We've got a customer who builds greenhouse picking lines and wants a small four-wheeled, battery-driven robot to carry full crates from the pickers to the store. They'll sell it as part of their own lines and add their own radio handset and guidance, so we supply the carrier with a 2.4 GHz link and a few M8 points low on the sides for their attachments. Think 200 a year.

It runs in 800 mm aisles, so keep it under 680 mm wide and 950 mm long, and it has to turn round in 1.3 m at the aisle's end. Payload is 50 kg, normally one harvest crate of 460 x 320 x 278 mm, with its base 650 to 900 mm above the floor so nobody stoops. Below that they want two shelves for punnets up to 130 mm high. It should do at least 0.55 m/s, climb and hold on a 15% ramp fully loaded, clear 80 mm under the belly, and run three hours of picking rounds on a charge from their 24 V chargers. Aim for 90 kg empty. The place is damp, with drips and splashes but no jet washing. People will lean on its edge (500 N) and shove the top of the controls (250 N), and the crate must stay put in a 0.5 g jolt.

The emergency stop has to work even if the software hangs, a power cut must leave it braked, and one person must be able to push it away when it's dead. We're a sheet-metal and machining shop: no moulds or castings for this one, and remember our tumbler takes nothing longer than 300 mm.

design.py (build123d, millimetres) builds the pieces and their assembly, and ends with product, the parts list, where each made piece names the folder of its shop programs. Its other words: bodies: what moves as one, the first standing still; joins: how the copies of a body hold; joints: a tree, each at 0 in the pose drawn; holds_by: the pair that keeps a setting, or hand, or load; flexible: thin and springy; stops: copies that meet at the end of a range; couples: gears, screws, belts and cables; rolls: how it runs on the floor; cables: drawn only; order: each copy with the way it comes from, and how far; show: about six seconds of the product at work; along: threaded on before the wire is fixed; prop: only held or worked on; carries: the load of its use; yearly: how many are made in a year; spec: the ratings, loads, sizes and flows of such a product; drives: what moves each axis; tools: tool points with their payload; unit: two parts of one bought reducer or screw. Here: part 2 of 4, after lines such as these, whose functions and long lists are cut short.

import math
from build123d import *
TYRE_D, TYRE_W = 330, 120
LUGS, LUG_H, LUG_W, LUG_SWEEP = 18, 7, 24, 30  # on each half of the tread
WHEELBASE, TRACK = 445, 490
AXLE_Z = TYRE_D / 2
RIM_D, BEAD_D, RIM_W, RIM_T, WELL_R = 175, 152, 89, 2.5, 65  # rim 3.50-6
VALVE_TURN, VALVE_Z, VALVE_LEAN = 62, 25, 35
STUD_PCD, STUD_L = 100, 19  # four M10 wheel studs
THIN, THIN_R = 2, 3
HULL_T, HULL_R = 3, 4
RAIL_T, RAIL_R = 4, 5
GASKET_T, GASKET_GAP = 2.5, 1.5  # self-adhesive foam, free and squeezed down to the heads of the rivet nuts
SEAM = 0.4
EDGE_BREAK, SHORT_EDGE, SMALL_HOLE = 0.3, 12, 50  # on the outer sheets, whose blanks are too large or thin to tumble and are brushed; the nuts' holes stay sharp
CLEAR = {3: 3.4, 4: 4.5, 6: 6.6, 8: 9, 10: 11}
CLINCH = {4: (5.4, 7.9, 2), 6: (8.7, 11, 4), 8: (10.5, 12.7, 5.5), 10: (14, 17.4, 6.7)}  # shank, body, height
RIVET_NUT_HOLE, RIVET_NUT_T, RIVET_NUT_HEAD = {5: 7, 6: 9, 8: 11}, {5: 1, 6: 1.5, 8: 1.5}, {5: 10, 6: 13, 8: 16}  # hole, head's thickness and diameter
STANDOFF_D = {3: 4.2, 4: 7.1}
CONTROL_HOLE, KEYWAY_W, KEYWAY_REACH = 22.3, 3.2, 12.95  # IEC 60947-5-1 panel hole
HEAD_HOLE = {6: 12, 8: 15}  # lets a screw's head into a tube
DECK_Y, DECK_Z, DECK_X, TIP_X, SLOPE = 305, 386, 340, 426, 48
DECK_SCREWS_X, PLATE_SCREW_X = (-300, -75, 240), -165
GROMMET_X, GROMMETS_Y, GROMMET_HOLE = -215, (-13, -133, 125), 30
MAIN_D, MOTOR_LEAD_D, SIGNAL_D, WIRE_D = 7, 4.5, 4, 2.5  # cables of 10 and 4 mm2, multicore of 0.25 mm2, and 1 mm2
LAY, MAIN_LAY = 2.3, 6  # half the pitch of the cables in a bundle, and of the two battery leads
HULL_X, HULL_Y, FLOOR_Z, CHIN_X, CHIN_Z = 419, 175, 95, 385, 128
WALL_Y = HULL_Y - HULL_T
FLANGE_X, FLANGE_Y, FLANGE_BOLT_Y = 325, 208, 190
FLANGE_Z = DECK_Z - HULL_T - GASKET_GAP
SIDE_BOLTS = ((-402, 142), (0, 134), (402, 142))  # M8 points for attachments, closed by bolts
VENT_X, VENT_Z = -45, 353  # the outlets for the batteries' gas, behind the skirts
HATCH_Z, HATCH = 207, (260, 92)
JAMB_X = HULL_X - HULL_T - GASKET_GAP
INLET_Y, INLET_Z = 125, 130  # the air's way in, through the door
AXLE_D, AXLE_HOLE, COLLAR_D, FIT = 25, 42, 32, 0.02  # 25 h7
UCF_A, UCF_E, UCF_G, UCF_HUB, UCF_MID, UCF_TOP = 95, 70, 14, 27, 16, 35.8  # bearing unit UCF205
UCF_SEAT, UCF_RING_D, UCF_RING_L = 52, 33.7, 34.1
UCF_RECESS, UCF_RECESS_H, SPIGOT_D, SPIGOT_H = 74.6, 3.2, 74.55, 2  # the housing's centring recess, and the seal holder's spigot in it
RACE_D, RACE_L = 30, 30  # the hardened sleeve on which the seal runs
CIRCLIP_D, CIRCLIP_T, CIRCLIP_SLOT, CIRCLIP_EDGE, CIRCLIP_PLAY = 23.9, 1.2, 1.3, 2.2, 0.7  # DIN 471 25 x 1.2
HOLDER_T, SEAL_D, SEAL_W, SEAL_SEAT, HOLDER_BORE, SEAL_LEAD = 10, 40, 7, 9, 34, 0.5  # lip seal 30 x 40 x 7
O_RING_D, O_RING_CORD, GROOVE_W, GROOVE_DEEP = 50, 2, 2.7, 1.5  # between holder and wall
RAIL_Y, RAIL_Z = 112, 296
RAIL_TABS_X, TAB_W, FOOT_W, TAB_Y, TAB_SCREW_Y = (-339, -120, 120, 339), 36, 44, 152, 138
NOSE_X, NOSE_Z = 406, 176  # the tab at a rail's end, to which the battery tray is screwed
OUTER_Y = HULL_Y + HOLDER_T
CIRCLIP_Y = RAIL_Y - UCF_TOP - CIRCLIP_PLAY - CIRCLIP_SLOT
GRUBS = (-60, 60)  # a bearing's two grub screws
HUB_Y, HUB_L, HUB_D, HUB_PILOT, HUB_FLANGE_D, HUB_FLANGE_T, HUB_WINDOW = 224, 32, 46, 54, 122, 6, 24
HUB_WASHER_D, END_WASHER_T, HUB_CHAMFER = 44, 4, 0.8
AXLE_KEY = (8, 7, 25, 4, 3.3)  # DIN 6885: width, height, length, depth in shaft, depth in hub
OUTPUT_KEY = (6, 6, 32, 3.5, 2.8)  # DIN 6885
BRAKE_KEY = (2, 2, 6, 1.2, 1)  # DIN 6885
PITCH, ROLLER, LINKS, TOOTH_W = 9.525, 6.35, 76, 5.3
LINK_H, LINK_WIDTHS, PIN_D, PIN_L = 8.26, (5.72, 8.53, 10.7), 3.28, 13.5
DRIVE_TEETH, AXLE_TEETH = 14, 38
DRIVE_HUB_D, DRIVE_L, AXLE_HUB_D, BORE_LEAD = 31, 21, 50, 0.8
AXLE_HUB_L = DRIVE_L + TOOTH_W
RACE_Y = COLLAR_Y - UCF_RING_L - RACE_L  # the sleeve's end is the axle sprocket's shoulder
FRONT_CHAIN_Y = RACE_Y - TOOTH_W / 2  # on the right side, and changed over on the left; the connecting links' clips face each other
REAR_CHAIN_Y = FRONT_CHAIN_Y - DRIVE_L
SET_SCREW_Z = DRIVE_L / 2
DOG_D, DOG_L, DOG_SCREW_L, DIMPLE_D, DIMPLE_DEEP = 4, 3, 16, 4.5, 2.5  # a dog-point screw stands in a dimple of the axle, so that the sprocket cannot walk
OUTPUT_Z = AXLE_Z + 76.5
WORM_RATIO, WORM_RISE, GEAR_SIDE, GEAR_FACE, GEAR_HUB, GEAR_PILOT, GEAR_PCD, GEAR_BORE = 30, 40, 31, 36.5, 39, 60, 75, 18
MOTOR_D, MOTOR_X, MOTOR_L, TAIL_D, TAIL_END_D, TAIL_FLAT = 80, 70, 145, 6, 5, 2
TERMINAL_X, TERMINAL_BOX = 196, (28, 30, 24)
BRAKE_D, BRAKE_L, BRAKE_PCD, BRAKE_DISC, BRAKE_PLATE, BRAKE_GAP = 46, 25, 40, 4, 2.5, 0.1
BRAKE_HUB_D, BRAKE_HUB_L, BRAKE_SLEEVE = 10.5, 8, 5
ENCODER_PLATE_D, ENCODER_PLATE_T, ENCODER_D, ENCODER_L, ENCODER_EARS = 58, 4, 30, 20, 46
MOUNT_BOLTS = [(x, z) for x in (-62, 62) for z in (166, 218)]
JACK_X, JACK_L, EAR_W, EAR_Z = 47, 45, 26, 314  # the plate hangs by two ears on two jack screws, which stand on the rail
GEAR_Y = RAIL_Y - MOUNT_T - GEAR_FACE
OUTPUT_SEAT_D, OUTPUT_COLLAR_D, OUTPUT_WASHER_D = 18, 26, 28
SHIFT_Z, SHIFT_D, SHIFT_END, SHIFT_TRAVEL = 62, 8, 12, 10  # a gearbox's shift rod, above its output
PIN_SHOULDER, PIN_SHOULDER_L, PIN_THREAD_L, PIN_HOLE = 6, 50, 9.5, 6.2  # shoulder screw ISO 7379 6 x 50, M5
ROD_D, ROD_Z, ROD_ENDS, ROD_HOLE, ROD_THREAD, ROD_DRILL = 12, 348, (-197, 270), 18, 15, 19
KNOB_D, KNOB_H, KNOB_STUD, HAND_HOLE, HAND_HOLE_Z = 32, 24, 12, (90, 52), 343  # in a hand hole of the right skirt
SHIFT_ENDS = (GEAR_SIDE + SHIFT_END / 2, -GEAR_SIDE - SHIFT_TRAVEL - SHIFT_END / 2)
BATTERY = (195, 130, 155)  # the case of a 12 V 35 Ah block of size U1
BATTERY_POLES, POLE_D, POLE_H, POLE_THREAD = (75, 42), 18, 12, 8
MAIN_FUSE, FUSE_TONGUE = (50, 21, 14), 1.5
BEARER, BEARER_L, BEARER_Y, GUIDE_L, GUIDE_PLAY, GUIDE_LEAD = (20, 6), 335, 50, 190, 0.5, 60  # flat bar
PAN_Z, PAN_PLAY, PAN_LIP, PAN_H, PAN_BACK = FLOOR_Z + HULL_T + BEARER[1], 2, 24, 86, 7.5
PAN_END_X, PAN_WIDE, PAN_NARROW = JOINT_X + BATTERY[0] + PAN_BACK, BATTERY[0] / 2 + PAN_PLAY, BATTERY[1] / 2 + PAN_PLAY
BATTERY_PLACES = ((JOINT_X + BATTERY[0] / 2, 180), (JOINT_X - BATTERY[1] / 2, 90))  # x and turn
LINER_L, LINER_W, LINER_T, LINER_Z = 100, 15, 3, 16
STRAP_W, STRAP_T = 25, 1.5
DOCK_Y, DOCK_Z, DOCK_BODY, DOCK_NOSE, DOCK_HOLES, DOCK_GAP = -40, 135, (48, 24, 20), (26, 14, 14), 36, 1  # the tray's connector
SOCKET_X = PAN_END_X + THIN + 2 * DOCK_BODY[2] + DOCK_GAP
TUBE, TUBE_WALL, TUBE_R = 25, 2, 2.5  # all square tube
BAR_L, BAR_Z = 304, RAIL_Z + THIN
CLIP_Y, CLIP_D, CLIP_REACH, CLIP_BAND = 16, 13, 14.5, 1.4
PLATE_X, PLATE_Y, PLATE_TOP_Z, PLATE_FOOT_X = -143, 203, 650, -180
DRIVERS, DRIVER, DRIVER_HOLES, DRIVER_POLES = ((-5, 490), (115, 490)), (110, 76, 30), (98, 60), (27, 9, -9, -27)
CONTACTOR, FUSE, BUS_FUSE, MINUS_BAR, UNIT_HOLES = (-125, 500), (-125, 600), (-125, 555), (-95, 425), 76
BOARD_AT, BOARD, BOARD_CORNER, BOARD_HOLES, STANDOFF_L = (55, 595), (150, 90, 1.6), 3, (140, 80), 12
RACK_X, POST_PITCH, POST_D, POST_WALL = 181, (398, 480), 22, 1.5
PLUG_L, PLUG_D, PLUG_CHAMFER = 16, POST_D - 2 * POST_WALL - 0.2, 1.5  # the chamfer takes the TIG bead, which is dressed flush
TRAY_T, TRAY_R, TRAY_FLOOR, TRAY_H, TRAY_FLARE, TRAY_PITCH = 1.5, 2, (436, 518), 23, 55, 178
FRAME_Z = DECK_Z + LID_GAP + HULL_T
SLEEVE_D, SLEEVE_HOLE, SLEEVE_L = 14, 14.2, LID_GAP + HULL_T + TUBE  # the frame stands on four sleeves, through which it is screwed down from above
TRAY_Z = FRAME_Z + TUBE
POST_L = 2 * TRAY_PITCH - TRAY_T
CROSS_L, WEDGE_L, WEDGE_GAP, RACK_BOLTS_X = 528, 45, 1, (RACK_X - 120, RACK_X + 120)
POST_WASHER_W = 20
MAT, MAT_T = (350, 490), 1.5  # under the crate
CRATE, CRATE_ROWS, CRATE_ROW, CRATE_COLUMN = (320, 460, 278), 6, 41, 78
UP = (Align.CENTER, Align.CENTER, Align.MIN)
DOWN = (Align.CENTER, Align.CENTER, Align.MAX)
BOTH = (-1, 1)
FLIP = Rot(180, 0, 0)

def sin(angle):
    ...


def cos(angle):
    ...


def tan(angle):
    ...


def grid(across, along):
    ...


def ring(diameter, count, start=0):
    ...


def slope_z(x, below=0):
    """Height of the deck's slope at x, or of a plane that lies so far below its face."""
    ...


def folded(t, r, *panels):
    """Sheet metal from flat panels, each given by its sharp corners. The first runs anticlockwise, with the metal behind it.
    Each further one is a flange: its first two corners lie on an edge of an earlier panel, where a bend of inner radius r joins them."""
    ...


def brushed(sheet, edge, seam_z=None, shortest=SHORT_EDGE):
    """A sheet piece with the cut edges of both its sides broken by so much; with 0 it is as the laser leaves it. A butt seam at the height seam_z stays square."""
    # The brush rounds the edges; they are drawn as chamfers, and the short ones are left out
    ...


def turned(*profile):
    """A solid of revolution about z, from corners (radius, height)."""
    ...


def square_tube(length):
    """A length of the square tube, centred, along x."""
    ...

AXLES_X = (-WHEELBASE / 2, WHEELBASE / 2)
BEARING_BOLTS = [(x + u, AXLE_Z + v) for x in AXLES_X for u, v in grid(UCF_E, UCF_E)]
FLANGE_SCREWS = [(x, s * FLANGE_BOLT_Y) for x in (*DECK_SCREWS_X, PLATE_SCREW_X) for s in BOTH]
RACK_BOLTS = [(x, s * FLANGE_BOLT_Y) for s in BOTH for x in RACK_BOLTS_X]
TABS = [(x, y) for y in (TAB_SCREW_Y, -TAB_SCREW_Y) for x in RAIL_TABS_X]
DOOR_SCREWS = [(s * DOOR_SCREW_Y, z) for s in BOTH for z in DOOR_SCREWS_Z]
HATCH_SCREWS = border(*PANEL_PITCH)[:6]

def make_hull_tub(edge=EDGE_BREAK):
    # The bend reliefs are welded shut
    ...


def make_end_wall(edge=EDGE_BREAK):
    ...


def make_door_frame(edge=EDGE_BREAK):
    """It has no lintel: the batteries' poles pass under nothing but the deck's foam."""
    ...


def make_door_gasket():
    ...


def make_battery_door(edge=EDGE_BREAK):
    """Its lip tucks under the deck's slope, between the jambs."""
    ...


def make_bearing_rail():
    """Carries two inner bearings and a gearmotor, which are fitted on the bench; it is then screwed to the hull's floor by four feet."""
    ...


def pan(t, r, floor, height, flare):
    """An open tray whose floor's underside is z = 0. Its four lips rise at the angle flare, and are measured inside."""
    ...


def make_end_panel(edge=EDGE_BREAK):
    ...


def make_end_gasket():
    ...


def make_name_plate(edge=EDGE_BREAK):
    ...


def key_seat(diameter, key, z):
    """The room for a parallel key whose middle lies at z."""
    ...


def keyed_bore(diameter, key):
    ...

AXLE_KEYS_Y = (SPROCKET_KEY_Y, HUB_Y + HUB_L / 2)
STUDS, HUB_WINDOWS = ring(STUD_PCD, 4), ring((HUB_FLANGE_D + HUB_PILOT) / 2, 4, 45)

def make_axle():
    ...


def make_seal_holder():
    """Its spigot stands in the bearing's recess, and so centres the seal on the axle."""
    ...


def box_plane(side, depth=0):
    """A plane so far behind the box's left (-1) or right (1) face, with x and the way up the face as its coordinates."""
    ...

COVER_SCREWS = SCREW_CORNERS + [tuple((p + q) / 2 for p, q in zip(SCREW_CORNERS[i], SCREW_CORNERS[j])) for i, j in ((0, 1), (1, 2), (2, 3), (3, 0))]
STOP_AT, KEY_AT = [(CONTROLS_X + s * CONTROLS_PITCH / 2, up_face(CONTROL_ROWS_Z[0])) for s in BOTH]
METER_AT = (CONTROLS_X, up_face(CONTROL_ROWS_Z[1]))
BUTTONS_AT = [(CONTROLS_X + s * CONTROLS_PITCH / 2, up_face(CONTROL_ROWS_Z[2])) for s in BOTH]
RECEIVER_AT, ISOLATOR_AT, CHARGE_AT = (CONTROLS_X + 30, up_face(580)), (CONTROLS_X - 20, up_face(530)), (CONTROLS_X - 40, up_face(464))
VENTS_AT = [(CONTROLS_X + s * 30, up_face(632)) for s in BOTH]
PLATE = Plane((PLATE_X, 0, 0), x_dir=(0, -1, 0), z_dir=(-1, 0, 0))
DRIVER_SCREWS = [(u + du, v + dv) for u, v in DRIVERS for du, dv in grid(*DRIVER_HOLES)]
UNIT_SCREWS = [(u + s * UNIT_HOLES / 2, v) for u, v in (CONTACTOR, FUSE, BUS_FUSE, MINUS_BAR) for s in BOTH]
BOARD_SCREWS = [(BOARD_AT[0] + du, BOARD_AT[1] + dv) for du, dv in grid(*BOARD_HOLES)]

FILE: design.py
def make_electronics_plate():
    x = PLATE_X + HULL_T
    with BuildPart() as plate:
        add(folded(HULL_T, HULL_R, [(x, -PLATE_Y, DECK_Z), (x, PLATE_Y, DECK_Z), (x, PLATE_Y, PLATE_TOP_Z), (x, -PLATE_Y, PLATE_TOP_Z)],
                   [(x, -PLATE_Y, DECK_Z), (x, PLATE_Y, DECK_Z), (PLATE_FOOT_X, PLATE_Y, DECK_Z), (PLATE_FOOT_X, -PLATE_Y, DECK_Z)]))
        fillet(plate.edges().filter_by(Axis.X).group_by(Axis.Z)[-1], 10)
        with BuildSketch(PLATE):
            with Locations(*DRIVER_SCREWS, *UNIT_SCREWS):
                Circle(CLINCH[4][0] / 2)
            with Locations(*BOARD_SCREWS):
                Circle(STANDOFF_D[3] / 2)
        extrude(amount=-HULL_T, mode=Mode.SUBTRACT)
        with Locations(*[(PLATE_SCREW_X, s * FLANGE_BOLT_Y, DECK_Z) for s in BOTH]):
            Hole(CLEAR[6] / 2, HULL_T)
    return plate.part


def make_controller_board():
    with BuildPart() as board:
        with BuildSketch():
            RectangleRounded(*BOARD[:2], BOARD_CORNER)
            with GridLocations(*BOARD_HOLES, 2, 2):
                Circle(3.2 / 2, mode=Mode.SUBTRACT)
        extrude(amount=BOARD[2])
    return board.part


# ---- Rack

def make_frame_cross_tube():
    with BuildPart() as tube:
        add(square_tube(CROSS_L))
        with Locations(*[(s * POST_PITCH[1] / 2, 0, -TUBE / 2) for s in BOTH]):
            Hole(CLEAR[8] / 2)
            Hole(HEAD_HOLE[8] / 2, TUBE_WALL)
    return tube.part


def make_frame_rail():
    with BuildPart() as rail:
        add(square_tube(POST_PITCH[0] - TUBE))
        with Locations(*[(x - RACK_X, 0) for x in RACK_BOLTS_X]):
            Hole(SLEEVE_HOLE / 2)
    return rail.part


def make_frame_sleeve():
    with BuildPart() as sleeve:
        Cylinder(SLEEVE_D / 2, SLEEVE_L, align=UP)
        Hole(CLEAR[8] / 2)
    return sleeve.part


WEDGE_X = RACK_X + (POST_PITCH[0] + TUBE) / 2


def make_frame_wedge():
    """Stiffens the frame's overhang, and follows the deck's slope, just clear of it."""
    with BuildPart() as wedge:
        with BuildSketch(Plane.XZ):
            Polygon((0, 0), (-WEDGE_L, 0), *[(u, slope_z(WEDGE_X + u, -WEDGE_GAP) - FRAME_Z) for u in (-WEDGE_L, 0)], align=None)
        extrude(amount=TUBE / 2, both=True)
    return wedge.part


def make_post_washer():
    """Lies inside the cross tube, and leads the post's load out to the tube's side walls."""
    with BuildPart() as washer:
        with BuildSketch():
            RectangleRounded(POST_WASHER_W, POST_WASHER_W, 2)
        extrude(amount=END_WASHER_T)
        Hole(CLEAR[8] / 2)
    return washer.part


def make_post():
    with BuildPart() as post:
        Cylinder(POST_D / 2, POST_L, align=UP)
        Hole(POST_D / 2 - POST_WALL)
    return post.part


def make_post_plug():
    with BuildPart() as plug:
        Cylinder(PLUG_D / 2, PLUG_L, align=UP)
        chamfer(plug.edges().filter_by(GeomType.CIRCLE), PLUG_CHAMFER)
        Hole(8 / 2)  # M8
    return plug.part


KEY_HOLES = [(x - RACK_X, y) for x, y in RACK_BOLTS]  # for the rack's screws in the lowest tray, and for their key in the others


def tray(hole):
    with BuildPart() as shelf:
        add(pan(TRAY_T, TRAY_R, TRAY_FLOOR, TRAY_H, TRAY_FLARE))
        with GridLocations(*POST_PITCH, 2, 2):
            Hole(hole / 2, TRAY_T)
        with Locations(*KEY_HOLES):
            Hole(CLEAR[8] / 2, TRAY_T)
    return shelf.part


def make_tray(edge=EDGE_BREAK):
    return brushed(tray(CLEAR[8]), edge)


def make_middle_tray(edge=EDGE_BREAK):
    return brushed(tray(POST_D + SEAM), edge)


def make_tray_mat():
    """Keeps the crate from sliding in a stop."""
    with BuildPart() as mat:
        with BuildSketch():
            RectangleRounded(*MAT, 15)
            with Locations(*KEY_HOLES):
                Circle(CLEAR[8] / 2, mode=Mode.SUBTRACT)
        extrude(amount=MAT_T)
    return mat.part


# ---- Bought: wheel

def make_rim():
    """Two pressed halves, welded back to back, with four studs that point inward."""
    seat, lip, flange = BEAD_D / 2, RIM_W / 2, RIM_D / 2
    with BuildPart() as rim:
        with BuildSketch(Plane.XZ):
            with BuildLine():
                FilletPolyline((HUB_PILOT / 2 + 0.1, RIM_T), (WELL_R, RIM_T), (WELL_R, 21), (seat - RIM_T, 29), (seat - RIM_T, lip + RIM_T), (flange, lip + RIM_T), radius=3.5)
                Polyline((flange, lip + RIM_T), (flange, lip), (seat, lip), (seat, 28), (WELL_R + RIM_T, 20), (WELL_R + RIM_T, 0), (HUB_PILOT / 2 + 0.1, 0), (HUB_PILOT / 2 + 0.1, RIM_T))
            make_face()
        revolve(axis=Axis.Z)
        mirror(about=Plane.XY)
        with Locations(*STUDS):
            Cylinder(5, RIM_T + STUD_L, align=DOWN)
        with Locations(VALVE):
            Cylinder(5.75, 12, mode=Mode.SUBTRACT)
    return rim.part


VALVE = Rot(0, 0, VALVE_TURN) * Pos((WELL_R + BEAD_D / 2 - RIM_T) / 2, 0, VALVE_Z) * Rot(0, -VALVE_LEAN, 0)


def make_valve():
    return turned((0, -3), (5.75, -3), (5.75, 6), (4, 14), (4, 18), (4.8, 18), (4.8, 27), (0, 27))


def tyre_body(rise):
    """The tyre as a plain ring, with its crown so far above the carcass."""
    crown, half, lip = TYRE_D / 2 - LUG_H + rise, TYRE_W / 2, RIM_W / 2
    tread = half - 16 + 1.5 * rise
    shoulder, cheek, bead = (math.sqrt(crown ** 2 - tread ** 2), tread), (crown - 18, half - 4.5 + 0.4 * rise), (RIM_D / 2 + 1, lip)
    with BuildPart() as body:
        with BuildSketch(Plane.XZ):
            with BuildLine():
                Polyline((BEAD_D / 2, 0), (BEAD_D / 2, lip), bead)
                ThreePointArc(bead, (crown - rise - 36, half - rise / 20), cheek)
                SagittaArc(cheek, shoulder, 1.2)
                mirror(about=Plane.XZ)
                ThreePointArc(shoulder, (crown, 0), (shoulder[0], -shoulder[1]))
            make_face()
        revolve(axis=Axis.Z)
    return body.part


def make_tyre():
    half = LUG_W / 2
    bar = [(3 - half, -5), (half - 3, -5), (LUG_SWEEP + half, 42), (LUG_SWEEP + half + 5, TYRE_W / 2 + 4), (LUG_SWEEP - half, TYRE_W / 2 + 4), (LUG_SWEEP - half - 3, 40)]
    with BuildPart() as tyre:
        for hand, start in ((1, 0), (-1, 0.5)):  # two staggered rows of chevron bars
            with BuildSketch(*[Plane.YZ.rotated((0, 0, 360 * (k + start) / LUGS)).offset(TYRE_D / 2 - 42) for k in range(LUGS)]):
                Polygon(*[(u, hand * v) for u, v in bar[::hand]], align=None)
            extrude(amount=44)
        add(tyre_body(LUG_H), mode=Mode.INTERSECT)
        Hole(TYRE_D / 2 - 28)
        add(tyre_body(0))
        with BuildSketch(Plane.XZ):  # the air
            wall = [(BEAD_D / 2 - 1, RIM_W / 2 - 9), (RIM_D / 2 + 2, RIM_W / 2 - 8), (TYRE_D / 2 - 55, TYRE_W / 2 - 7), (TYRE_D / 2 - 32, TYRE_W / 2 - 9), (TYRE_D / 2 - 17, TYRE_W / 2 - 22), (TYRE_D / 2 - 14, 15)]
            Polygon(*[(r, -z) for r, z in wall], *wall[::-1], align=None)
        revolve(axis=Axis.Z, mode=Mode.SUBTRACT)
    return tyre.part


# ---- Bought: bearings, seals and chain drive

def make_bearing_housing():
    with BuildPart() as housing:
        with BuildSketch():
            RectangleRounded(UCF_A, UCF_A, (UCF_A - UCF_E) / 2)
        extrude(amount=UCF_G)
        with Locations((0, 0, UCF_G)):
            Cone(33.5, 31.3, UCF_HUB - UCF_G, align=UP)
        with Locations(Pos(0, 0, 21.5) * Rot(0, 90, 0)):  # grease nipple
            Cylinder(3.5, 38, align=UP)
            Cylinder(2.2, 42, align=UP)
        with Locations((0, 0, UCF_MID)):
            Sphere(UCF_SEAT / 2 + 0.05, mode=Mode.SUBTRACT)
        Cylinder(UCF_RECESS / 2, UCF_RECESS_H, align=UP, mode=Mode.SUBTRACT)
        with GridLocations(UCF_E, UCF_E, 2, 2):
            Hole(6)
    return housing.part


def make_bearing_outer_ring():
    with BuildPart() as outer:
        with Locations((0, 0, UCF_MID)):
            Sphere(UCF_SEAT / 2)
            Cylinder(UCF_SEAT, 17, mode=Mode.INTERSECT)
            Cylinder(UCF_RING_D / 2 + 0.05, 17, mode=Mode.SUBTRACT)
    return outer.part


def make_bearing_inner_ring():
    with BuildPart() as inner:
        with Locations((0, 0, UCF_TOP)):
            Cylinder(UCF_RING_D / 2, UCF_RING_L, align=DOWN)
        chamfer(inner.edges().filter_by(GeomType.CIRCLE), 0.6)
        Hole(AXLE_D / 2)
        with Locations(*[Rot(0, 0, turn) * Pos(AXLE_D / 2, 0, UCF_TOP - 5) * Rot(0, 90, 0) for turn in GRUBS]):  # M6 for the grub screws
            Cylinder(3, 10, mode=Mode.SUBTRACT)
    return inner.part


def make_shaft_seal():
    r, out = RACE_D / 2, SEAL_D / 2
    return turned((out - 0.5, 0), (out, 0.7), (out, 6.3), (out - 0.5, SEAL_W), (out - 2, SEAL_W), (out - 2, 2), (r + 2.1, 2), (r + 2.5, 6), (r + 1.6, 6.6), (r, 5), (r + 1.5, 2), (r + 1.5, 0))


def make_seal_race():
    bore, out = AXLE_D / 2, RACE_D / 2
    return turned((bore, 0), (out - 0.5, 0), (out, 1.5), (out, RACE_L - 1.5), (out - 0.5, RACE_L), (bore, RACE_L))


def make_circlip():
    r, back, lug, gap = CIRCLIP_D / 2, 3, 4.4, 4.2
    with BuildPart() as clip:
        with BuildSketch():
            with Locations((-back / 4, 0)):
                Circle(r + 3 * back / 4)
            Rectangle(r + lug - 0.4, gap + 8, align=(Align.MIN, Align.CENTER))
            Rectangle(2 * r, gap, align=(Align.MIN, Align.CENTER), mode=Mode.SUBTRACT)
            Circle(r, mode=Mode.SUBTRACT)
            with Locations(*[(r + 1.8, s * (gap / 2 + 2)) for s in BOTH]):
                Circle(1, mode=Mode.SUBTRACT)
        extrude(amount=CIRCLIP_T)
    return clip.part


def make_o_ring():
    with BuildPart() as seal:
        Torus((O_RING_D + O_RING_CORD) / 2, O_RING_CORD / 2)
    return seal.part


def pitch_radius(teeth):
    return PITCH / 2 / sin(180 / teeth)


def sprocket(teeth, bore, key, hub, length):
    """ISO 606 teeth, centred on z = 0, with the hub toward +z and a gap over the keyway."""
    p, seat, flank = pitch_radius(teeth), 0.505 * ROLLER, 0.12 * ROLLER * (teeth + 2)
    span, tip_r = 70 - 45 / teeth, p + PITCH / 5
    end, centre = (p - seat * cos(span), seat * sin(span)), Vector(p - (seat + flank) * cos(span), (seat + flank) * sin(span))
    turn = math.degrees(math.atan2(centre.Y, centre.X) - math.acos((centre.length ** 2 + (tip_r + 0.3) ** 2 - flank ** 2) / (2 * centre.length * (tip_r + 0.3))))
    tip, half = ((tip_r + 0.3) * cos(turn), (tip_r + 0.3) * sin(turn)), TOOTH_W / 2
    with BuildSketch() as gap:
        with BuildLine():
            CenterArc((p, 0), seat, 180 - span, span)
            RadiusArc(end, tip, -flank)
            Polyline(tip, (tip_r + 2, tip[1]), (tip_r + 2, 0))
            mirror(about=Plane.XZ)
        make_face()
    with BuildPart() as wheel:
        add(turned((bore / 2, BORE_LEAD - half), (bore / 2 + BORE_LEAD, -half), (tip_r - PITCH / 2, -half), (tip_r, PITCH / 8 - half), (tip_r, half - PITCH / 8), (tip_r - PITCH / 2, half),
                   (hub / 2, half), (hub / 2, length - half), (bore / 2 + BORE_LEAD, length - half), (bore / 2, length - half - BORE_LEAD)))
        with BuildSketch():
            with PolarLocations(0, teeth):
                add(gap.sketch)
            add(keyed_bore(bore, key))
        extrude(amount=length, both=True, mode=Mode.SUBTRACT)
    return wheel.part


def make_drive_sprocket():
    return sprocket(DRIVE_TEETH, OUTPUT_SEAT_D, OUTPUT_KEY, DRIVE_HUB_D, DRIVE_L)


def make_axle_sprocket():
    with BuildPart() as wheel:
        add(sprocket(AXLE_TEETH, AXLE_D, AXLE_KEY, AXLE_HUB_D, AXLE_HUB_L))
        with Locations(Pos(0, 0, SET_SCREW_Z) * Rot(0, 90, 0), Pos(0, 0, SET_SCREW_Z) * Rot(-90, 0, 0)):
            Cylinder(3, AXLE_HUB_D / 2 + 1, align=UP, mode=Mode.SUBTRACT)
    return wheel.part


def chain_pins():
    """The pins of one chain, clockwise round the drive sprocket at the origin, with x along the robot and y up; and the axle's turn that seats them."""
    small, large, axle = pitch_radius(DRIVE_TEETH), pitch_radius(AXLE_TEETH), Vector(WHEELBASE / 2, AXLE_Z - OUTPUT_Z)
    heading, spread = math.degrees(math.atan2(axle.Y, axle.X)), math.degrees(math.asin((large - small) / axle.length))
    top, bottom = heading + 90 + spread, heading - 90 - spread
    run, wrap = axle.length * cos(spread) / PITCH, (top - bottom) / 360 * AXLE_TEETH
    point = lambda radius, angle: Vector(radius * cos(angle), radius * sin(angle))
    first, pins = (top - 90) / 360 * DRIVE_TEETH % 1, []
    for s in (first + k for k in range(LINKS)):
        if s < run:
            pins.append(point(small, top) + point(s * PITCH, top - 90))
        elif s < run + wrap:
            pins.append(axle + point(large, top - (s - run) * 360 / AXLE_TEETH))
        elif s < 2 * run + wrap:
            pins.append(axle + point(large, bottom) + point((s - run - wrap) * PITCH, bottom - 90))
        else:
            pins.append(point(small, top + (LINKS - s) * 360 / DRIVE_TEETH))
    step = 360 / AXLE_TEETH
    return pins, (90 - top + (first - run) * step + step / 2) % step - step / 2


def make_chain():
    pins = chain_pins()[0]
    links = [Location((p + q) / 2, (0, 0, math.degrees(math.atan2(q.Y - p.Y, q.X - p.X)))) for p, q in zip(pins, pins[1:] + pins[:1])]
    with BuildPart() as chain:
        for first, height in enumerate((LINK_H, LINK_H - 0.5)):  # inner and outer plates
            inside, outside = LINK_WIDTHS[first] / 2, LINK_WIDTHS[first + 1] / 2
            with BuildSketch(Plane.XY.offset(inside), Plane.XY.offset(-outside)):
                with Locations(*links[first::2]):
                    SlotCenterToCenter(PITCH, height)
            extrude(amount=outside - inside)
        with Locations(*pins):
            Cylinder(ROLLER / 2, LINK_WIDTHS[0] + 1)
            Cylinder(PIN_D / 2, PIN_L)
    return chain.part


# ---- Bought: gearmotor, with the output's middle at the origin and the motor toward +x

WORM = Plane((0, 0, WORM_RISE), x_dir=(0, 0, 1), z_dir=(1, 0, 0))
TAIL_X = MOTOR_X + MOTOR_L
GEAR_SCREWS = ring(GEAR_PCD, 4, 45)


def make_gearbox_housing():
    with BuildPart() as housing:
        with BuildSketch(Plane.XZ):
            with Locations((0, 10.5)):
                RectangleRounded(100, 121, 12)
        extrude(amount=GEAR_SIDE, both=True)
        with Locations(Rot(90, 0, 0)):
            Cylinder(43.5, 2 * GEAR_FACE)
            Cylinder(GEAR_PILOT / 2, 2 * GEAR_HUB - 1)
        with Locations(WORM.offset(MOTOR_X)):
            Cylinder(28, 22, align=DOWN)
            Cylinder(MOTOR_D / 2, 8, align=DOWN)
            Cylinder(10.05, MOTOR_X + 44, align=DOWN, mode=Mode.SUBTRACT)
        with Locations(WORM):
            Cylinder(15, 56, mode=Mode.SUBTRACT)
        with Locations(Rot(90, 0, 0)):
            Cylinder(34, 28, mode=Mode.SUBTRACT)
            Hole(15.05)
        with Locations(Pos(0, 0, SHIFT_Z) * Rot(90, 0, 0)):
            Hole(SHIFT_D / 2 + 0.03)
        with Locations(Plane.XZ.offset(GEAR_FACE), Plane.XZ.offset(-GEAR_FACE)):
            with Locations(*GEAR_SCREWS):
                Hole(3, 12)
    return housing.part


def make_clutch_shifter():
    """Pulled toward +y, it draws the dogs out of the worm wheel, and the hollow shaft turns free of worm and brake. A ball detent keeps it at either end."""
    # Fork, dogs and detent lie inside the bought gearbox, and the wheel is drawn as one with its hollow shaft
    with BuildPart() as shifter:
        with Locations(Pos(0, SHIFT_ENDS[0], SHIFT_Z) * Rot(90, 0, 0)):
            Cylinder(SHIFT_D / 2, SHIFT_ENDS[0] - SHIFT_ENDS[1], align=UP)
        with Locations(*[(0, y, SHIFT_Z) for y in SHIFT_ENDS]):
            Box(SHIFT_END, SHIFT_END, SHIFT_END)
            Hole(5 / 2)  # M5
    return shifter.part


def make_worm_wheel():
    with BuildPart() as wheel:
        Cylinder(15, 2 * GEAR_HUB)
        Cylinder(30, 20)
        Cylinder(19, 27.9)
        with BuildSketch():
            add(keyed_bore(GEAR_BORE, OUTPUT_KEY))
        extrude(amount=GEAR_HUB, both=True, mode=Mode.SUBTRACT)
    return wheel.part


def make_motor_case():
    with BuildPart() as case:
        with Locations(WORM.offset(MOTOR_X)):
            Cylinder(MOTOR_D / 2, MOTOR_L, align=UP)
        with Locations((TERMINAL_X, 0, WORM_RISE + MOTOR_D / 2)):
            Box(*TERMINAL_BOX)
        with Locations(WORM.offset(MOTOR_X)):
            Cylinder(10.05, 12, align=UP, mode=Mode.SUBTRACT)
            Hole(TAIL_D / 2 + 0.05)
        with Locations(WORM.offset(MOTOR_X + 10)):
            Cylinder(27, MOTOR_L - 22, align=UP, mode=Mode.SUBTRACT)
        with Locations(WORM.offset(TAIL_X)):
            with Locations(*ring(BRAKE_PCD, 3, 90)):
                Hole(1.5, 12)
    return case.part


def make_motor_rotor():
    """Worm, armature, commutator and tail shaft, along z."""
    tail_end = TAIL_X + BRAKE_L + ENCODER_PLATE_T + ENCODER_L - 4
    with BuildPart() as rotor:
        add(turned((0, -43.9), (10, -43.9), (10, -28), (9.5, -28), (9.5, 28), (10, 28), (10, MOTOR_X + 10.1), (14, MOTOR_X + 10.1), (14, MOTOR_X + 16), (26.5, MOTOR_X + 22), (26.5, TAIL_X - 42),
                   (14, TAIL_X - 36), (14, TAIL_X - 12.1), (TAIL_D / 2, TAIL_X - 12.1), (TAIL_D / 2, TAIL_X + BRAKE_L), (TAIL_END_D / 2, TAIL_X + BRAKE_L), (TAIL_END_D / 2, tail_end), (0, tail_end)))
        add(key_seat(TAIL_D, BRAKE_KEY, TAIL_X + BRAKE_HUB_L / 2), mode=Mode.SUBTRACT)
        with Locations((TAIL_FLAT, 0, TAIL_X + BRAKE_L)):  # the flat that drives the encoder
            Box(TAIL_D, TAIL_D, 2 * ENCODER_L, align=(Align.MIN, Align.CENTER, Align.MIN), mode=Mode.SUBTRACT)
    return rotor.part


def make_brake_body():
    with BuildPart() as body:
        with Locations((0, 0, BRAKE_L)):
            Cylinder(BRAKE_D / 2, BRAKE_L - BRAKE_DISC - BRAKE_PLATE - BRAKE_GAP, align=DOWN)
        chamfer(body.edges().group_by(Axis.Z)[-1], 0.4)
        Hole(BRAKE_HUB_D / 2 + 0.5)
        with Locations(*ring(BRAKE_PCD, 3, 90)):
            Cylinder(BRAKE_SLEEVE / 2, BRAKE_L / 2, align=UP)
            Hole(1.6)
    return body.part


def make_brake_plate():
    with BuildPart() as plate:
        with BuildSketch(Plane.XY.offset(BRAKE_DISC)):
            Circle(BRAKE_D / 2 - 0.5)
            Circle(BRAKE_HUB_D / 2 + 0.5, mode=Mode.SUBTRACT)
            with Locations(*ring(BRAKE_PCD, 3, 90)):
                Circle(BRAKE_SLEEVE / 2 + 0.2, mode=Mode.SUBTRACT)
        extrude(amount=BRAKE_PLATE)
    return plate.part


def make_brake_disc():
    with BuildPart() as disc:
        Cylinder((BRAKE_PCD - BRAKE_SLEEVE) / 2 - 1, BRAKE_DISC, align=UP)
        Cylinder(BRAKE_HUB_D / 2, BRAKE_HUB_L, align=UP)
        with BuildSketch():
            add(keyed_bore(TAIL_D, BRAKE_KEY))
        extrude(amount=BRAKE_HUB_L, mode=Mode.SUBTRACT)
    return disc.part


def make_encoder_case():
    with BuildPart() as case:
        with BuildSketch():
            SlotOverall(ENCODER_EARS + 9, 10)
            with Locations(*ring(ENCODER_EARS, 2)):
                Circle(CLEAR[3] / 2, mode=Mode.SUBTRACT)
        extrude(amount=3)
        Cylinder(ENCODER_D / 2, ENCODER_L, align=UP)
        with Locations((0, 0, 2)):
            Cylinder(ENCODER_D / 2 - 1.5, ENCODER_L - 4, align=UP, mode=Mode.SUBTRACT)
        Hole(6.05, 2)
    return case.part


def make_encoder_disc():
    with BuildPart() as disc:
        add(turned((0, 0), (6, 0), (6, 2.1), (12.5, 2.1), (12.5, 3), (6, 3), (6, ENCODER_L - 2.1), (0, ENCODER_L - 2.1)))
        with BuildSketch():
            Circle(TAIL_END_D / 2 + FIT)
            with Locations((TAIL_FLAT + FIT, 0)):
                Rectangle(TAIL_D, TAIL_D, align=(Align.MIN, Align.CENTER), mode=Mode.SUBTRACT)
        extrude(amount=ENCODER_L, mode=Mode.SUBTRACT)
    return disc.part


# ---- Bought: electrics

def make_battery():
    with BuildPart() as battery:
        Box(*BATTERY, align=UP)
        fillet(battery.edges().filter_by(Axis.Z), 5)
        chamfer(battery.edges().group_by(Axis.Z)[0], 1.5)
        with Locations(*[(s * BATTERY_POLES[0], BATTERY_POLES[1], BATTERY[2]) for s in BOTH]):
            Cylinder(POLE_D / 2, POLE_H, align=UP)
            Cylinder(3, POLE_H, align=UP, mode=Mode.SUBTRACT)
    return battery.part


def make_main_fuse():
    """Lies on the battery in its cover, with its tongue under the pole's bolt."""
    with BuildPart() as fuse:
        with BuildSketch():
            with Locations((-POLE_D / 2, 0)):
                SlotCenterToCenter(POLE_D, POLE_D - 2)
        extrude(amount=FUSE_TONGUE)
        with Locations((-POLE_D / 2 - 1, 0, -POLE_H)):
            Box(*MAIN_FUSE, align=(Align.MAX, Align.CENTER, Align.MIN))
        Hole(CLEAR[6] / 2)
    return fuse.part


def make_battery_strap():
    """Runs round both batteries and under the tray, and is the handle by which it is drawn out."""
    front, back, rim, top = -NOSE_X - THIN, PAN_END_X + THIN, PAN_Z + THIN + PAN_H, PAN_Z + THIN + BATTERY[2]
    way = [(front, PAN_Z), (back, PAN_Z), (back, rim), (PAN_END_X - PAN_BACK, top), (PAN_PLAY - NOSE_X, top), (front, rim)]
    with BuildPart() as strap:
        with BuildSketch(Plane.XZ):
            Polygon(*way, align=None)
            offset(amount=STRAP_T)
            Polygon(*way, align=None, mode=Mode.SUBTRACT)
        extrude(amount=STRAP_W / 2, both=True)
    return strap.part


def connector_half(nose, mode):
    with BuildPart() as half:
        Box(*DOCK_BODY, align=UP)
        with Locations((0, 0, DOCK_BODY[2])):
            Box(nose[0], nose[1], 2 * nose[2], mode=mode)
        chamfer(half.edges().group_by(Axis.Z)[-1].filter_by_position(Axis.X, -nose[0] * 0.6, nose[0] * 0.6).filter_by_position(Axis.Y, -nose[1] * 0.6, nose[1] * 0.6), 1.5)
        with Locations(*[(s * DOCK_HOLES / 2, 0, DOCK_BODY[2]) for s in BOTH]):
            CounterBoreHole(CLEAR[4] / 2, 3.75, DOCK_BODY[2] - 4)
    return half.part


def make_battery_plug():
    return connector_half(DOCK_NOSE, Mode.ADD)


def make_battery_socket():
    return connector_half([size + 2 * GUIDE_PLAY for size in DOCK_NOSE], Mode.SUBTRACT)


def make_motor_driver():
    wide, tall, deep = DRIVER
    with BuildPart() as driver:
        Box(wide, tall, 4, align=UP)
        Box(wide - 26, tall, deep, align=UP)
        with Locations((0, 0, deep)):
            with GridLocations(8, 0, 9, 1):  # cooling fins
                Box(4, tall, 10, mode=Mode.SUBTRACT)
        with Locations((0, -tall / 2, 14)):  # power terminals
            Box(72, 16, 16)
        with Locations((0, tall / 2, 14)):  # signal socket
            Box(14, 24, 8)
        with GridLocations(*DRIVER_HOLES, 2, 2):
            Hole(CLEAR[4] / 2)
    return driver.part


def stud_block(wide, tall, deep, studs):
    """An insulating block on a foot with two screw holes, with M6 studs and their nuts on top."""
    with BuildPart() as block:
        with BuildSketch():
            SlotOverall(UNIT_HOLES + 14, 20)
            with GridLocations(UNIT_HOLES, 0, 2, 1):
                Circle(CLEAR[4] / 2, mode=Mode.SUBTRACT)
        extrude(amount=4)
        Box(wide, tall, deep, align=UP)
        with Locations(*[(u, 0, deep) for u in studs]):
            Cylinder(3, 16, align=UP)
        with BuildSketch(Plane.XY.offset(deep)):
            with Locations(*[(u, 0) for u in studs]):
                RegularPolygon(5.8, 6)
        extrude(amount=10)
    return block.part


CONTACTOR_BODY, FUSE_BODY, MINUS_BODY = (52, 50, 50, (-14, 14)), (60, 26, 16, (-20,)), (60, 24, 14, (-20, 0, 20))
BUS_FUSE_BODY = (44, 22, 14, (12,))
BLADES = (2, 20)  # the places of the charging fuse and the control fuse


def make_contactor():
    return stud_block(*CONTACTOR_BODY)


def make_fuse_holder():
    with BuildPart() as holder:
        add(stud_block(*FUSE_BODY))
        with Locations(*[(u, 0, FUSE_BODY[2]) for u in BLADES]):  # two blade fuses, ISO 8820-3
            Box(5, 19, 12, align=UP)
    return holder.part


def make_bus_fuse():
    with BuildPart() as holder:
        add(stud_block(*BUS_FUSE_BODY))
        with Locations((-10, 0, BUS_FUSE_BODY[2])):
            Box(5, 19, 12, align=UP)
    return holder.part


def make_minus_bar():
    with BuildPart() as bar:
        add(stud_block(*MINUS_BODY))
        with Locations((0, 0, MINUS_BODY[2])):
            Box(56, 15, 3, align=UP)
    return bar.part


# Panel devices seat on z = 0 and reach through the panel with an M22 x 1.5 barrel.
BARREL_D, BARREL_L, BLOCK_DEEP = 22, 14, 46


def barrel_device(head, behind=BARREL_L, keyed=True):
    with BuildPart() as device:
        add(head)
        Cylinder(BARREL_D / 2, BARREL_L, align=DOWN)
        Cylinder(BARREL_D / 2 - 1.5, behind, align=DOWN)
        if keyed:
            Box(KEYWAY_W - 0.2, KEYWAY_REACH - 0.25, 1.6, align=(Align.CENTER, Align.MIN, Align.MAX))
    return device.part


def bezel(diameter, height, pocket):
    return turned((0, 0), (diameter / 2, 0), (diameter / 2, height - 1), (diameter / 2 - 1, height), (pocket / 2 + 0.1, height), (pocket / 2 + 0.1, 1), (0, 1))


def contact_block(wide, tall):
    with BuildPart() as block:
        with Locations((0, 0, 4 - BARREL_L)):
            Box(30, 30, 10, align=DOWN)
            Box(wide, tall, BLOCK_DEEP + 4 - BARREL_L, align=DOWN)
            Hole(BARREL_D / 2, 4)
    return block.part


def make_panel_nut():
    with BuildPart() as nut:
        Cylinder(14.5, 6, align=DOWN)
        with PolarLocations(14.5, 8):
            Hole(1.4)
        Hole(BARREL_D / 2)
    return nut.part


def make_stop_body():
    return barrel_device(bezel(29.5, 11, 18))


def make_stop_head():
    with BuildPart() as head:
        with Locations((0, 0, 20)):
            Cylinder(20, 19, align=UP)
            fillet(head.edges().group_by(Axis.Z)[-1], 9)
            fillet(head.edges().group_by(Axis.Z)[0], 1.5)
            Cylinder(9, 14, align=DOWN)
    return head.part


def make_stop_contacts():
    return contact_block(20, 38)


def make_key_switch_body():
    return barrel_device(bezel(30, 9, 19))


def make_key_switch_lock():
    with BuildPart() as lock:
        with Locations((0, 0, 1)):
            Cylinder(9.5, 9, align=UP)
            Box(2, 8, 22, align=UP)
        with BuildSketch(Plane.YZ):  # the key's bow
            with Locations((0, 31)):
                RectangleRounded(24, 20, 7)
            with Locations((0, 36)):
                Circle(2.5, mode=Mode.SUBTRACT)
        extrude(amount=1, both=True)
    return lock.part


def make_key_switch_contacts():
    return contact_block(10, 40)


def make_button_body():
    return barrel_device(bezel(25, 4, 17), 34, keyed=False)


def make_button_cap():
    return turned((0, 1), (8.5, 1), (8.5, 5), (8, 5.5), (0, 5.5))


def make_meter_case():
    with BuildPart() as front:
        with BuildSketch():
            RectangleRounded(48, 30, 3)
        extrude(amount=8)
        with Locations((0, 0, 8)):
            Box(33, 19, 2, mode=Mode.SUBTRACT)
    return barrel_device(front.part, 34)


def make_meter_display():
    with BuildPart() as display:
        with Locations((0, 0, 7)):
            Box(33, 19, 1, align=UP)
    return display.part


def make_receiver():
    with BuildPart() as puck:
        Cylinder(26, 18, align=UP)
        fillet(puck.edges().group_by(Axis.Z)[-1], 8)
    return barrel_device(puck.part, 24, keyed=False)


def make_isolator_body():
    return barrel_device(bezel(44, 6, 24))

def make_isolator_knob():
    with BuildPart() as knob:
        with Locations((0, 0, 1)):
            Cylinder(12, 12, align=UP)
        with BuildSketch(Plane.XY.offset(8)):
            SlotOverall(44, 10, rotation=90)
        extrude(amount=16)
    return knob.part


def make_isolator_contacts():
    with BuildPart() as block:
        add(contact_block(46, 40))
        with Locations(*[(s * 13, 0, -BLOCK_DEEP) for s in BOTH]):
            Cylinder(4, 14, align=DOWN)
    return block.part


def make_charge_socket():
    with BuildPart() as socket:
        add(barrel_device(bezel(30, 12, 17), 26))
        Cylinder(7.5, 11, align=UP)
        with Locations((0, 0, 2)):  # the live contacts are sunk sleeves
            with PolarLocations(5, 3, start_angle=90):
                Cylinder(1.25, 9, align=UP, mode=Mode.SUBTRACT)
    return socket.part


def make_vent():
    """A hood with slots on its underside."""
    with BuildPart() as vent:
        add(barrel_device(turned((0, 0), (17, 0), (17, 16), (16, 17), (0, 17))))
        with Locations((0, 0, 15)):
            Cylinder(BARREL_D / 2 - 2, 15 + BARREL_L, align=DOWN, mode=Mode.SUBTRACT)
            Cylinder(15, 13, align=DOWN, mode=Mode.SUBTRACT)
            with GridLocations(5.2, 0, 5, 1):
                Box(4, 18, 13, align=(Align.CENTER, Align.MAX, Align.MAX), mode=Mode.SUBTRACT)
    return vent.part


def grommet(hole, *bores):
    """A closed rubber plug, which grips what passes through its bores (x, y, diameter)."""
    r, out = hole / 2, hole / 2 + 3.5
    with BuildPart() as plug:
        add(turned((0, -HULL_T - 4), (r - 1, -HULL_T - 4), (r + 1.2, -HULL_T), (r, -HULL_T), (r, 0), (out, 0), (out, 2), (0, 2)))
        for x, y, d in bores:
            with Locations((x, y)):
                Hole(d / 2)
    return plug.part


def make_grommet():
    return grommet(GROMMET_HOLE, *[(x, y, MOTOR_LEAD_D if x > 0 else SIGNAL_D) for x, y in grid(4 * LAY, 4 * LAY)])


def make_power_grommet():
    return grommet(GROMMET_HOLE, *[(0, s * MAIN_LAY, MAIN_D) for s in BOTH])


def make_rod_grommet():
    return grommet(ROD_HOLE, (0, 0, ROD_D + 0.1))


def make_release_knob():
    r = KNOB_D / 2
    return turned((0, -KNOB_STUD), (3, -KNOB_STUD), (3, 0), (7, 0), (7, KNOB_H / 2), (r, KNOB_H - 8), (r, KNOB_H - 4), (r - 5, KNOB_H), (0, KNOB_H))


def make_cable_clip():
    """A nylon P-clip round a bundle that runs along y."""
    with BuildPart() as clip:
        with BuildSketch(Plane.XZ):
            Rectangle(CLIP_REACH + 6, 2 * CLIP_BAND, align=Align.MIN)
            with Locations((0, CLIP_D / 2 + CLIP_BAND)):
                Circle(CLIP_D / 2 + CLIP_BAND)
                Circle(CLIP_D / 2, mode=Mode.SUBTRACT)
        extrude(amount=6, both=True)
        with Locations((CLIP_REACH, 0)):
            Hole(5.3 / 2)
    return clip.part


def make_tube_plug():
    ribs = TUBE - 2 * TUBE_WALL + 0.08
    with BuildPart() as plug:
        with BuildSketch():
            RectangleRounded(TUBE, TUBE, TUBE_R)
        extrude(amount=4)
        with BuildSketch():
            RectangleRounded(ribs, ribs, 1)
            Rectangle(ribs - 5, ribs - 5, mode=Mode.SUBTRACT)
        extrude(amount=-13)
    return plug.part


def make_crate():
    wide, long, high = CRATE
    rib, wall, first_row = 7, 3, 21
    rows = [first_row + k * CRATE_ROW for k in range(CRATE_ROWS)]
    with BuildPart() as crate:
        with BuildSketch():
            RectangleRounded(wide - 2 * rib, long - 2 * rib, 8)
            with GridLocations(wide - 38, long - 38, 2, 2):  # corner posts
                RectangleRounded(36, 36, 11)
            with GridLocations(CRATE_COLUMN, 0, 2, 1):  # upright ribs
                Rectangle(wall, long - 2)
            with GridLocations(0, CRATE_COLUMN, 1, 4):
                Rectangle(wide - 2, wall)
        extrude(amount=high)
        with BuildSketch(*[Plane.XY.offset(z) for z in (0, *[row + CRATE_ROW / 2 - 2 for row in rows[:-1]], high - 32)]):  # ribs all round
            RectangleRounded(wide, long, 12)
        extrude(amount=4)
        with BuildSketch(Plane.XY.offset(high)):  # rim
            RectangleRounded(wide, long, 12)
        extrude(amount=-20)
        with BuildSketch(Plane.XY.offset(wall)):
            RectangleRounded(wide - 2 * (rib + wall), long - 2 * (rib + wall), 5)
        extrude(amount=high, mode=Mode.SUBTRACT)
        for plane, columns, reach in ((Plane.XZ, 3, long / 2), (Plane.YZ, 5, wide / 2)):
            fields = [((k - columns // 2) * CRATE_COLUMN, z) for k in range(columns) for z in rows]
            with BuildSketch(plane.offset(reach), plane.offset(2 * rib - reach)):
                with Locations(*[(u, z) for u, z in fields if u or z < rows[-2]]):
                    with GridLocations(17.5, 0, 4, 1):
                        Rectangle(13, 27)
                with Locations((0, rows[-1])):  # hand hole, over a plain field for the label
                    RectangleRounded(CRATE_COLUMN - 6, 27, 9)
            extrude(amount=-2 * rib, mode=Mode.SUBTRACT)
    return crate.part


# ---- Bought: fasteners. A screw bears on z = 0, with its shank toward -z; nuts and washers stand on z = 0.

COARSE = {3: 0.5, 4: 0.7, 5: 0.8, 6: 1, 8: 1.25, 10: 1.5}


def screw(d, length, head, socket=None):
    """A screw from its head's outline (radius, height), with a hexagon socket (across flats, depth)."""
    with BuildPart() as part:
        add(turned((0, -length), (d / 2 - 0.5, -length), (d / 2, 0.5 - length), (d / 2, 0), *head, (0, head[-1][1])))
        if socket:
            with BuildSketch(Plane.XY.offset(head[-1][1])):
                RegularPolygon(socket[0] / 2, 6, major_radius=False)
            extrude(amount=-socket[1], mode=Mode.SUBTRACT)
    return part.part


def make_cap_screw(d, length):
    r, key = {3: (2.75, 2.5), 4: (3.5, 3), 6: (5, 5), 8: (6.5, 6)}[d]
    return screw(d, length, [(r, 0), (r, 0.9 * d), (r - 0.1 * d, d)], (key, d / 2))


def make_button_screw(d, length):
    r, key = {4: (3.8, 2.5), 5: (4.75, 3), 6: (5.25, 4), 8: (7, 5), 10: (8.75, 6)}[d]
    return screw(d, length, [(r, 0), (r, 0.08 * d), (0.9 * r, 0.22 * d), (0.7 * r, 0.42 * d), (0.6 * key, 0.55 * d)], (key, 0.33 * d))


def hexagon(flats, height):
    with BuildPart() as prism:
        with BuildSketch():
            RegularPolygon(flats / 2, 6, major_radius=False)
        extrude(amount=height)
    return prism.part


def make_hex_bolt(d, length):
    flats, height = {6: (10, 4), 8: (13, 5.3), 10: (16, 6.4)}[d]
    with BuildPart() as bolt:
        add(screw(d, length, [(d / 2, 1)]))
        add(hexagon(flats, height))
    return bolt.part


def make_flange_bolt(d, length):
    flats, height, flange = {8: (13, 8.1, 18), 10: (15, 9.2, 22.3)}[d]
    with BuildPart() as bolt:
        add(screw(d, length, [(flange / 2, 0), (flange / 2, 1.2), (flats / 2 - 0.5, 2.6)]))
        add(hexagon(flats, height))
    return bolt.part


def make_set_screw(length):
    with BuildPart() as part:
        add(turned((0, -length), (2.4, -length), (3, 0.6 - length), (3, 0), (0, 0)))
        with BuildSketch():
            RegularPolygon(1.5, 6, major_radius=False)
        extrude(amount=-2, mode=Mode.SUBTRACT)
    return part.part


def make_dog_screw():
    with BuildPart() as part:
        add(make_set_screw(DOG_SCREW_L - DOG_L))
        with Locations((0, 0, -DOG_SCREW_L)):
            Cylinder(DOG_D / 2, DOG_L, align=UP)
    return part.part


def make_release_pin():
    r, top = PIN_SHOULDER / 2, PIN_SHOULDER_L
    return screw(5, PIN_THREAD_L, [(r, 0), (r, top), (5, top), (5, top + 4.5)], (3, 2.5))


def make_washer(bore, outside, thick):
    return turned((bore / 2, 0), (outside / 2, 0), (outside / 2, thick), (bore / 2, thick))


def make_clinch_nut(d):
    shank, body, height = CLINCH[d]
    return turned((d / 2, -0.9), (shank / 2, -0.9), (shank / 2, 0), (body / 2, 0), (body / 2, height), (d / 2, height))


def make_key(key):
    """Along z, with its underside on x = 0."""
    with BuildPart() as part:
        with BuildSketch(Plane.YZ):
            SlotOverall(key[2], key[0], rotation=90)
        extrude(amount=key[1])
    return part.part


def make_standoff(d, length):
    return make_washer(d, STANDOFF_D[d], length)


def make_wheel_nut():
    with BuildPart() as nut:
        add(hexagon(15, 10))
        add(turned((0, 0), (10.9, 0), (10.9, 1.5), (7, 3), (0, 3)))
        Hole(5)
    return nut.part


def make_lock_nut():
    with BuildPart() as nut:
        add(hexagon(13, 6.8))
        Hole(4)
    return nut.part


RIVET_NUT_BODY = {5: (6.5, 12), 6: (7.5, 14), 8: (8.5, 16.5)}  # where the thread begins and ends, under the head


def make_rivet_nut(d):
    hole, head, (neck, deep) = RIVET_NUT_HOLE[d] / 2, RIVET_NUT_T[d], RIVET_NUT_BODY[d]
    rim = RIVET_NUT_HEAD[d] / 2
    return turned((d / 2 + 0.5, head), (rim, head), (rim, 0), (hole, 0), (hole, -deep), (d / 2, -deep), (d / 2, -neck), (d / 2 + 0.5, -neck))


# ---- Places. Rails, chains and wheels on the left are those on the right, turned end for end; both motors point to the rear.

SIDES = (Rot(0, 0, 0), Rot(0, 0, 180))
WHEELS = ("right rear wheel", "right front wheel", "left front wheel", "left rear wheel")
CHAIN_TURN = chain_pins()[1]
RADIAL = Rot(0, 90, 0)


def facing(point, way):
    return Plane(point, z_dir=way).location


def across(x, z):
    """An axis across the robot, with z outward from the middle plane and x up."""
    return Plane((x, 0, z), x_dir=(0, 0, 1), z_dir=(0, 1, 0)).location


def on_both(places):
    return [side * place for side in SIDES for place in places]


def along(lines, z, *turns):
    """Places so far along each line, with one for each of the turns."""
    return [line * Pos(0, 0, z) * turn for line in lines for turn in turns or [Pos()]]


def spots(points, turn=Pos()):
    return [Pos(*point) * turn for point in points]


def on_cover(side, at):
    """A place on the box's left (-1) or right (1) cover, with y up and z outward."""
    return box_plane(side).location * Pos(*at) * Rot(0, 180 if side > 0 else 0, 0)


STATIONS = on_both([across(x, AXLE_Z) for x in AXLES_X[::-1]])
AXLES = [station * Rot(0, 0, turn) for station, turn in zip(STATIONS, (CHAIN_TURN, -CHAIN_TURN) * 2)]
BEARINGS = along(STATIONS, OUTER_Y) + along(STATIONS, RAIL_Y, FLIP)
AXLE_SPROCKETS = [axle * seat for axle, seat in zip(AXLES, (Pos(0, 0, REAR_CHAIN_Y), Pos(0, 0, FRONT_CHAIN_Y) * FLIP) * 2)]
SET_SCREWS = (Pos(AXLE_D / 2 - AXLE_KEY[3] + AXLE_KEY[1] + 12, 0) * RADIAL,
              Rot(0, 0, 90) * Pos(AXLE_D / 2 - DIMPLE_DEEP - (DIMPLE_D - DOG_D) / 2 / tan(59) + DOG_SCREW_L, 0) * RADIAL)
GRUB_SCREWS = [Rot(0, 0, turn) * Pos((AXLE_D - FIT) / 2 + 6, 0) * RADIAL for turn in GRUBS]
RIMS = along(AXLES, TRACK / 2)
TYRES = [across(rim.position.X, AXLE_Z) * Pos(0, 0, rim.position.Y) for rim in RIMS]
OUTPUTS = on_both([across(0, OUTPUT_Z)])
CHAINS = on_both([Plane((0, y, OUTPUT_Z), x_dir=(end, 0, 0), z_dir=(0, -end, 0)).location for end, y in ((1, REAR_CHAIN_Y), (-1, FRONT_CHAIN_Y))])
GEARMOTORS = [Pos(0, y, OUTPUT_Z) for y in (GEAR_Y, -GEAR_Y)]
ROTORS = [gearmotor * WORM.location for gearmotor in GEARMOTORS]
ENCODER_X = TAIL_X + BRAKE_L + ENCODER_PLATE_T
JACKS = on_both([Pos(s * JACK_X, TAB_SCREW_Y) for s in BOTH])
NOSES = on_both([facing((s * NOSE_X, TAB_SCREW_Y, NOSE_Z), (s, 0, 0)) for s in BOTH])[::3]  # the rails' front ends
ROD = across(0, ROD_Z)
REAR = Plane((HULL_X, 0, HATCH_Z), x_dir=(0, 1, 0), z_dir=(1, 0, 0)).location
DOOR = Plane((-JAMB_X, 0, 0), x_dir=(0, -1, 0), z_dir=(-1, 0, 0)).location
DOCK = [Plane((x, DOCK_Y, DOCK_Z), x_dir=(0, s, 0), z_dir=(s, 0, 0)).location for x, s in ((PAN_END_X + THIN, 1), (SOCKET_X, -1))]  # plug and socket
GUIDES = [Pos(PAN_END_X, s * (PAN_NARROW + THIN + GUIDE_PLAY + BEARER[1] / 2), FLOOR_Z + HULL_T + BEARER[0] / 2) * turn for s, turn in ((1, Pos()), (-1, FLIP))]
SIDE_POINTS = on_both([facing((x, HULL_Y, z), (0, 1, 0)) for x, z in SIDE_BOLTS])
BATTERIES = [Pos(x, 0, PAN_Z) * Rot(0, 0, turn) for x, turn in BATTERY_PLACES]
LINERS = [battery * Rot(0, 0, 90 * k) * Pos(0, BATTERY[1 - k % 2] / 2 + PAN_PLAY, LINER_Z) * Rot(90, 0, 0) for battery, faces in zip(BATTERIES, ((0, 2), (0, 1, 3))) for k in faces]
POLES = along(BATTERIES, THIN + BATTERY[2] + POLE_H, *spots([(s * BATTERY_POLES[0], BATTERY_POLES[1]) for s in BOTH[::-1]]))  # plus, then minus
BARS = [Pos(RAIL_TABS_X[k], 0, BAR_Z) * Rot(0, 0, 90) for k in (1, 0, 3)]
CLIPS = along(BARS[:1], TUBE + RIVET_NUT_T[5], Pos(CLIP_Y, 0), Rot(0, 0, 180) * Pos(CLIP_Y, 0))
ELECTRICS = [PLATE.location]
BOARD_PLACE = PLATE.location * Pos(*BOARD_AT, STANDOFF_L - HULL_T)
STOP, KEY, METER, *BUTTONS = [on_cover(-1, at) for at in (STOP_AT, KEY_AT, METER_AT, *BUTTONS_AT)]
RIGHT_STOP, RECEIVER, ISOLATOR, CHARGER = [on_cover(1, at) for at in (STOP_AT, RECEIVER_AT, ISOLATOR_AT, CHARGE_AT)]
VENTS = [Plane((VENT_X, s * HULL_Y, VENT_Z), x_dir=(-s, 0, 0), z_dir=(0, s, 0)).location for s in BOTH[::-1]] + [on_cover(1, at) for at in VENTS_AT]
INLETS = [DOOR * Pos(s * INLET_Y, INLET_Z, GASKET_GAP + HULL_T) for s in BOTH]
COVER_HOLES = [on_cover(side, at) for side in BOTH for at in COVER_SCREWS]
CROSS_TUBES = [Pos(RACK_X + s * POST_PITCH[0] / 2, 0, FRAME_Z + TUBE / 2) * Rot(0, 0, 90) for s in BOTH]
POSTS = [Pos(RACK_X + x, y, TRAY_Z + TRAY_T) for x, y in grid(*POST_PITCH)]
TOP_TRAY_Z = TRAY_Z + 2 * TRAY_PITCH


def fit(places, piece):
    return [place * piece for place in places]


if __name__ == "__main__":
    nut_m4, nut_m6, nut_m8, nut_m10 = (make_clinch_nut(d) for d in CLINCH)
    button_m6, long_m6, rivet_m6 = make_button_screw(6, 12), make_button_screw(6, 20), make_rivet_nut(6)
    assembly = Compound(children=[
        Pos() * make_hull_tub(),  # Hull tub-1
        Pos() * make_end_wall(),  # End wall-1
        DOOR * Pos(0, 0, -HULL_T) * make_door_frame(),  # Door frame-1
        *fit(SIDES, make_bearing_rail()),  # Bearing rail
        *fit(on_both([facing((x, WALL_Y, z), (0, -1, 0)) for x, z in BEARING_BOLTS]), nut_m10),  # Wall nut
        *fit(on_both([facing((x, RAIL_Y + RAIL_T, z), (0, 1, 0)) for x, z in BEARING_BOLTS]), nut_m10),  # Rail nut
        *fit(on_both([facing((x, RAIL_Y + RAIL_T, z), (0, 1, 0)) for x, z in MOUNT_BOLTS]), nut_m8),  # Mount nut
        *fit(along(spots(TABS), RAIL_Z - RAIL_T, FLIP), nut_m6),  # Tab nut
        *fit(along(NOSES, -RAIL_T, FLIP), nut_m6),  # Nose nut
        *fit(along(spots(TABS), FLOOR_Z + HULL_T + RAIL_T), nut_m8),  # Foot nut
        *fit(along(spots(TABS), FLOOR_Z, FLIP), make_button_screw(8, 16)),  # Rail screw
        *fit(along(spots(FLANGE_SCREWS), FLANGE_Z), rivet_m6),  # Flange nut
        *fit(along([REAR], 0, *spots(HATCH_SCREWS)) + along([DOOR], 0, *spots(DOOR_SCREWS)), rivet_m6),  # Hatch nut
        *fit(along(SIDE_POINTS, -HULL_T, FLIP), nut_m8),  # Side nut
        *fit(SIDE_POINTS, make_hex_bolt(8, 10)),  # Side bolt
        *fit(VENTS + INLETS, make_vent()),  # Vent
        *fit(along(VENTS[:2], -HULL_T) + along(VENTS[2:], -THIN) + along(INLETS, -HULL_T), make_panel_nut()),  # Vent nut
        REAR * Pos(0, 0, GASKET_GAP / 2) * make_end_gasket(),  # End gasket-1
        REAR * Pos(0, 0, GASKET_GAP) * make_end_panel(),  # End panel-1
        DOOR * Pos(0, 0, GASKET_GAP / 2) * make_door_gasket(),  # Door gasket-1
        Pos() * make_battery_door(),  # Battery door-1
        *fit(along([REAR], GASKET_GAP + HULL_T, *spots(HATCH_SCREWS)) + along([DOOR], GASKET_GAP + HULL_T, *spots(DOOR_SCREWS)), long_m6),  # End panel screw
        REAR * Pos(0, 0, GASKET_GAP + HULL_T) * make_name_plate(),  # Name plate-1

        *fit(BEARINGS, make_bearing_housing()),  # Bearing housing
        *fit(BEARINGS, make_bearing_outer_ring()),  # Bearing outer ring
        *fit(BEARINGS, make_bearing_inner_ring()),  # Bearing inner ring
        *fit(along(BEARINGS, UCF_TOP - 5, *GRUB_SCREWS), make_set_screw(6)),  # Grub screw
        *fit(along(BEARINGS[:4], UCF_G, *spots(grid(UCF_E, UCF_E))), make_flange_bolt(10, 35)),  # Outer bearing bolt
        *fit(along(BEARINGS[4:], UCF_G, *spots(grid(UCF_E, UCF_E))), make_flange_bolt(10, 25)),  # Inner bearing bolt
        *fit(along(STATIONS, HULL_Y), make_seal_holder()),  # Seal holder
        *fit(along(STATIONS, OUTER_Y + SPIGOT_H - SEAL_SEAT), make_shaft_seal()),  # Shaft seal
        *fit(along(STATIONS, HULL_Y + GROOVE_DEEP / 2), make_o_ring()),  # Holder ring
        *fit(AXLES, make_axle()),  # Axle
        *fit(along(AXLES, RACE_Y), make_seal_race()),  # Seal race
        *fit(along(AXLES, 0, *spots([(AXLE_D / 2 - AXLE_KEY[3], 0, y) for y in AXLE_KEYS_Y])), make_key(AXLE_KEY)),  # Axle key
        *fit(AXLE_SPROCKETS, make_axle_sprocket()),  # Axle sprocket
        *fit(along(AXLE_SPROCKETS, SET_SCREW_Z, SET_SCREWS[0]), make_set_screw(12)),  # Sprocket screw
        *fit(along(AXLE_SPROCKETS, SET_SCREW_Z, SET_SCREWS[1]), make_dog_screw()),  # Dog screw
        *fit(along(AXLES, CIRCLIP_Y), make_circlip()),  # Circlip
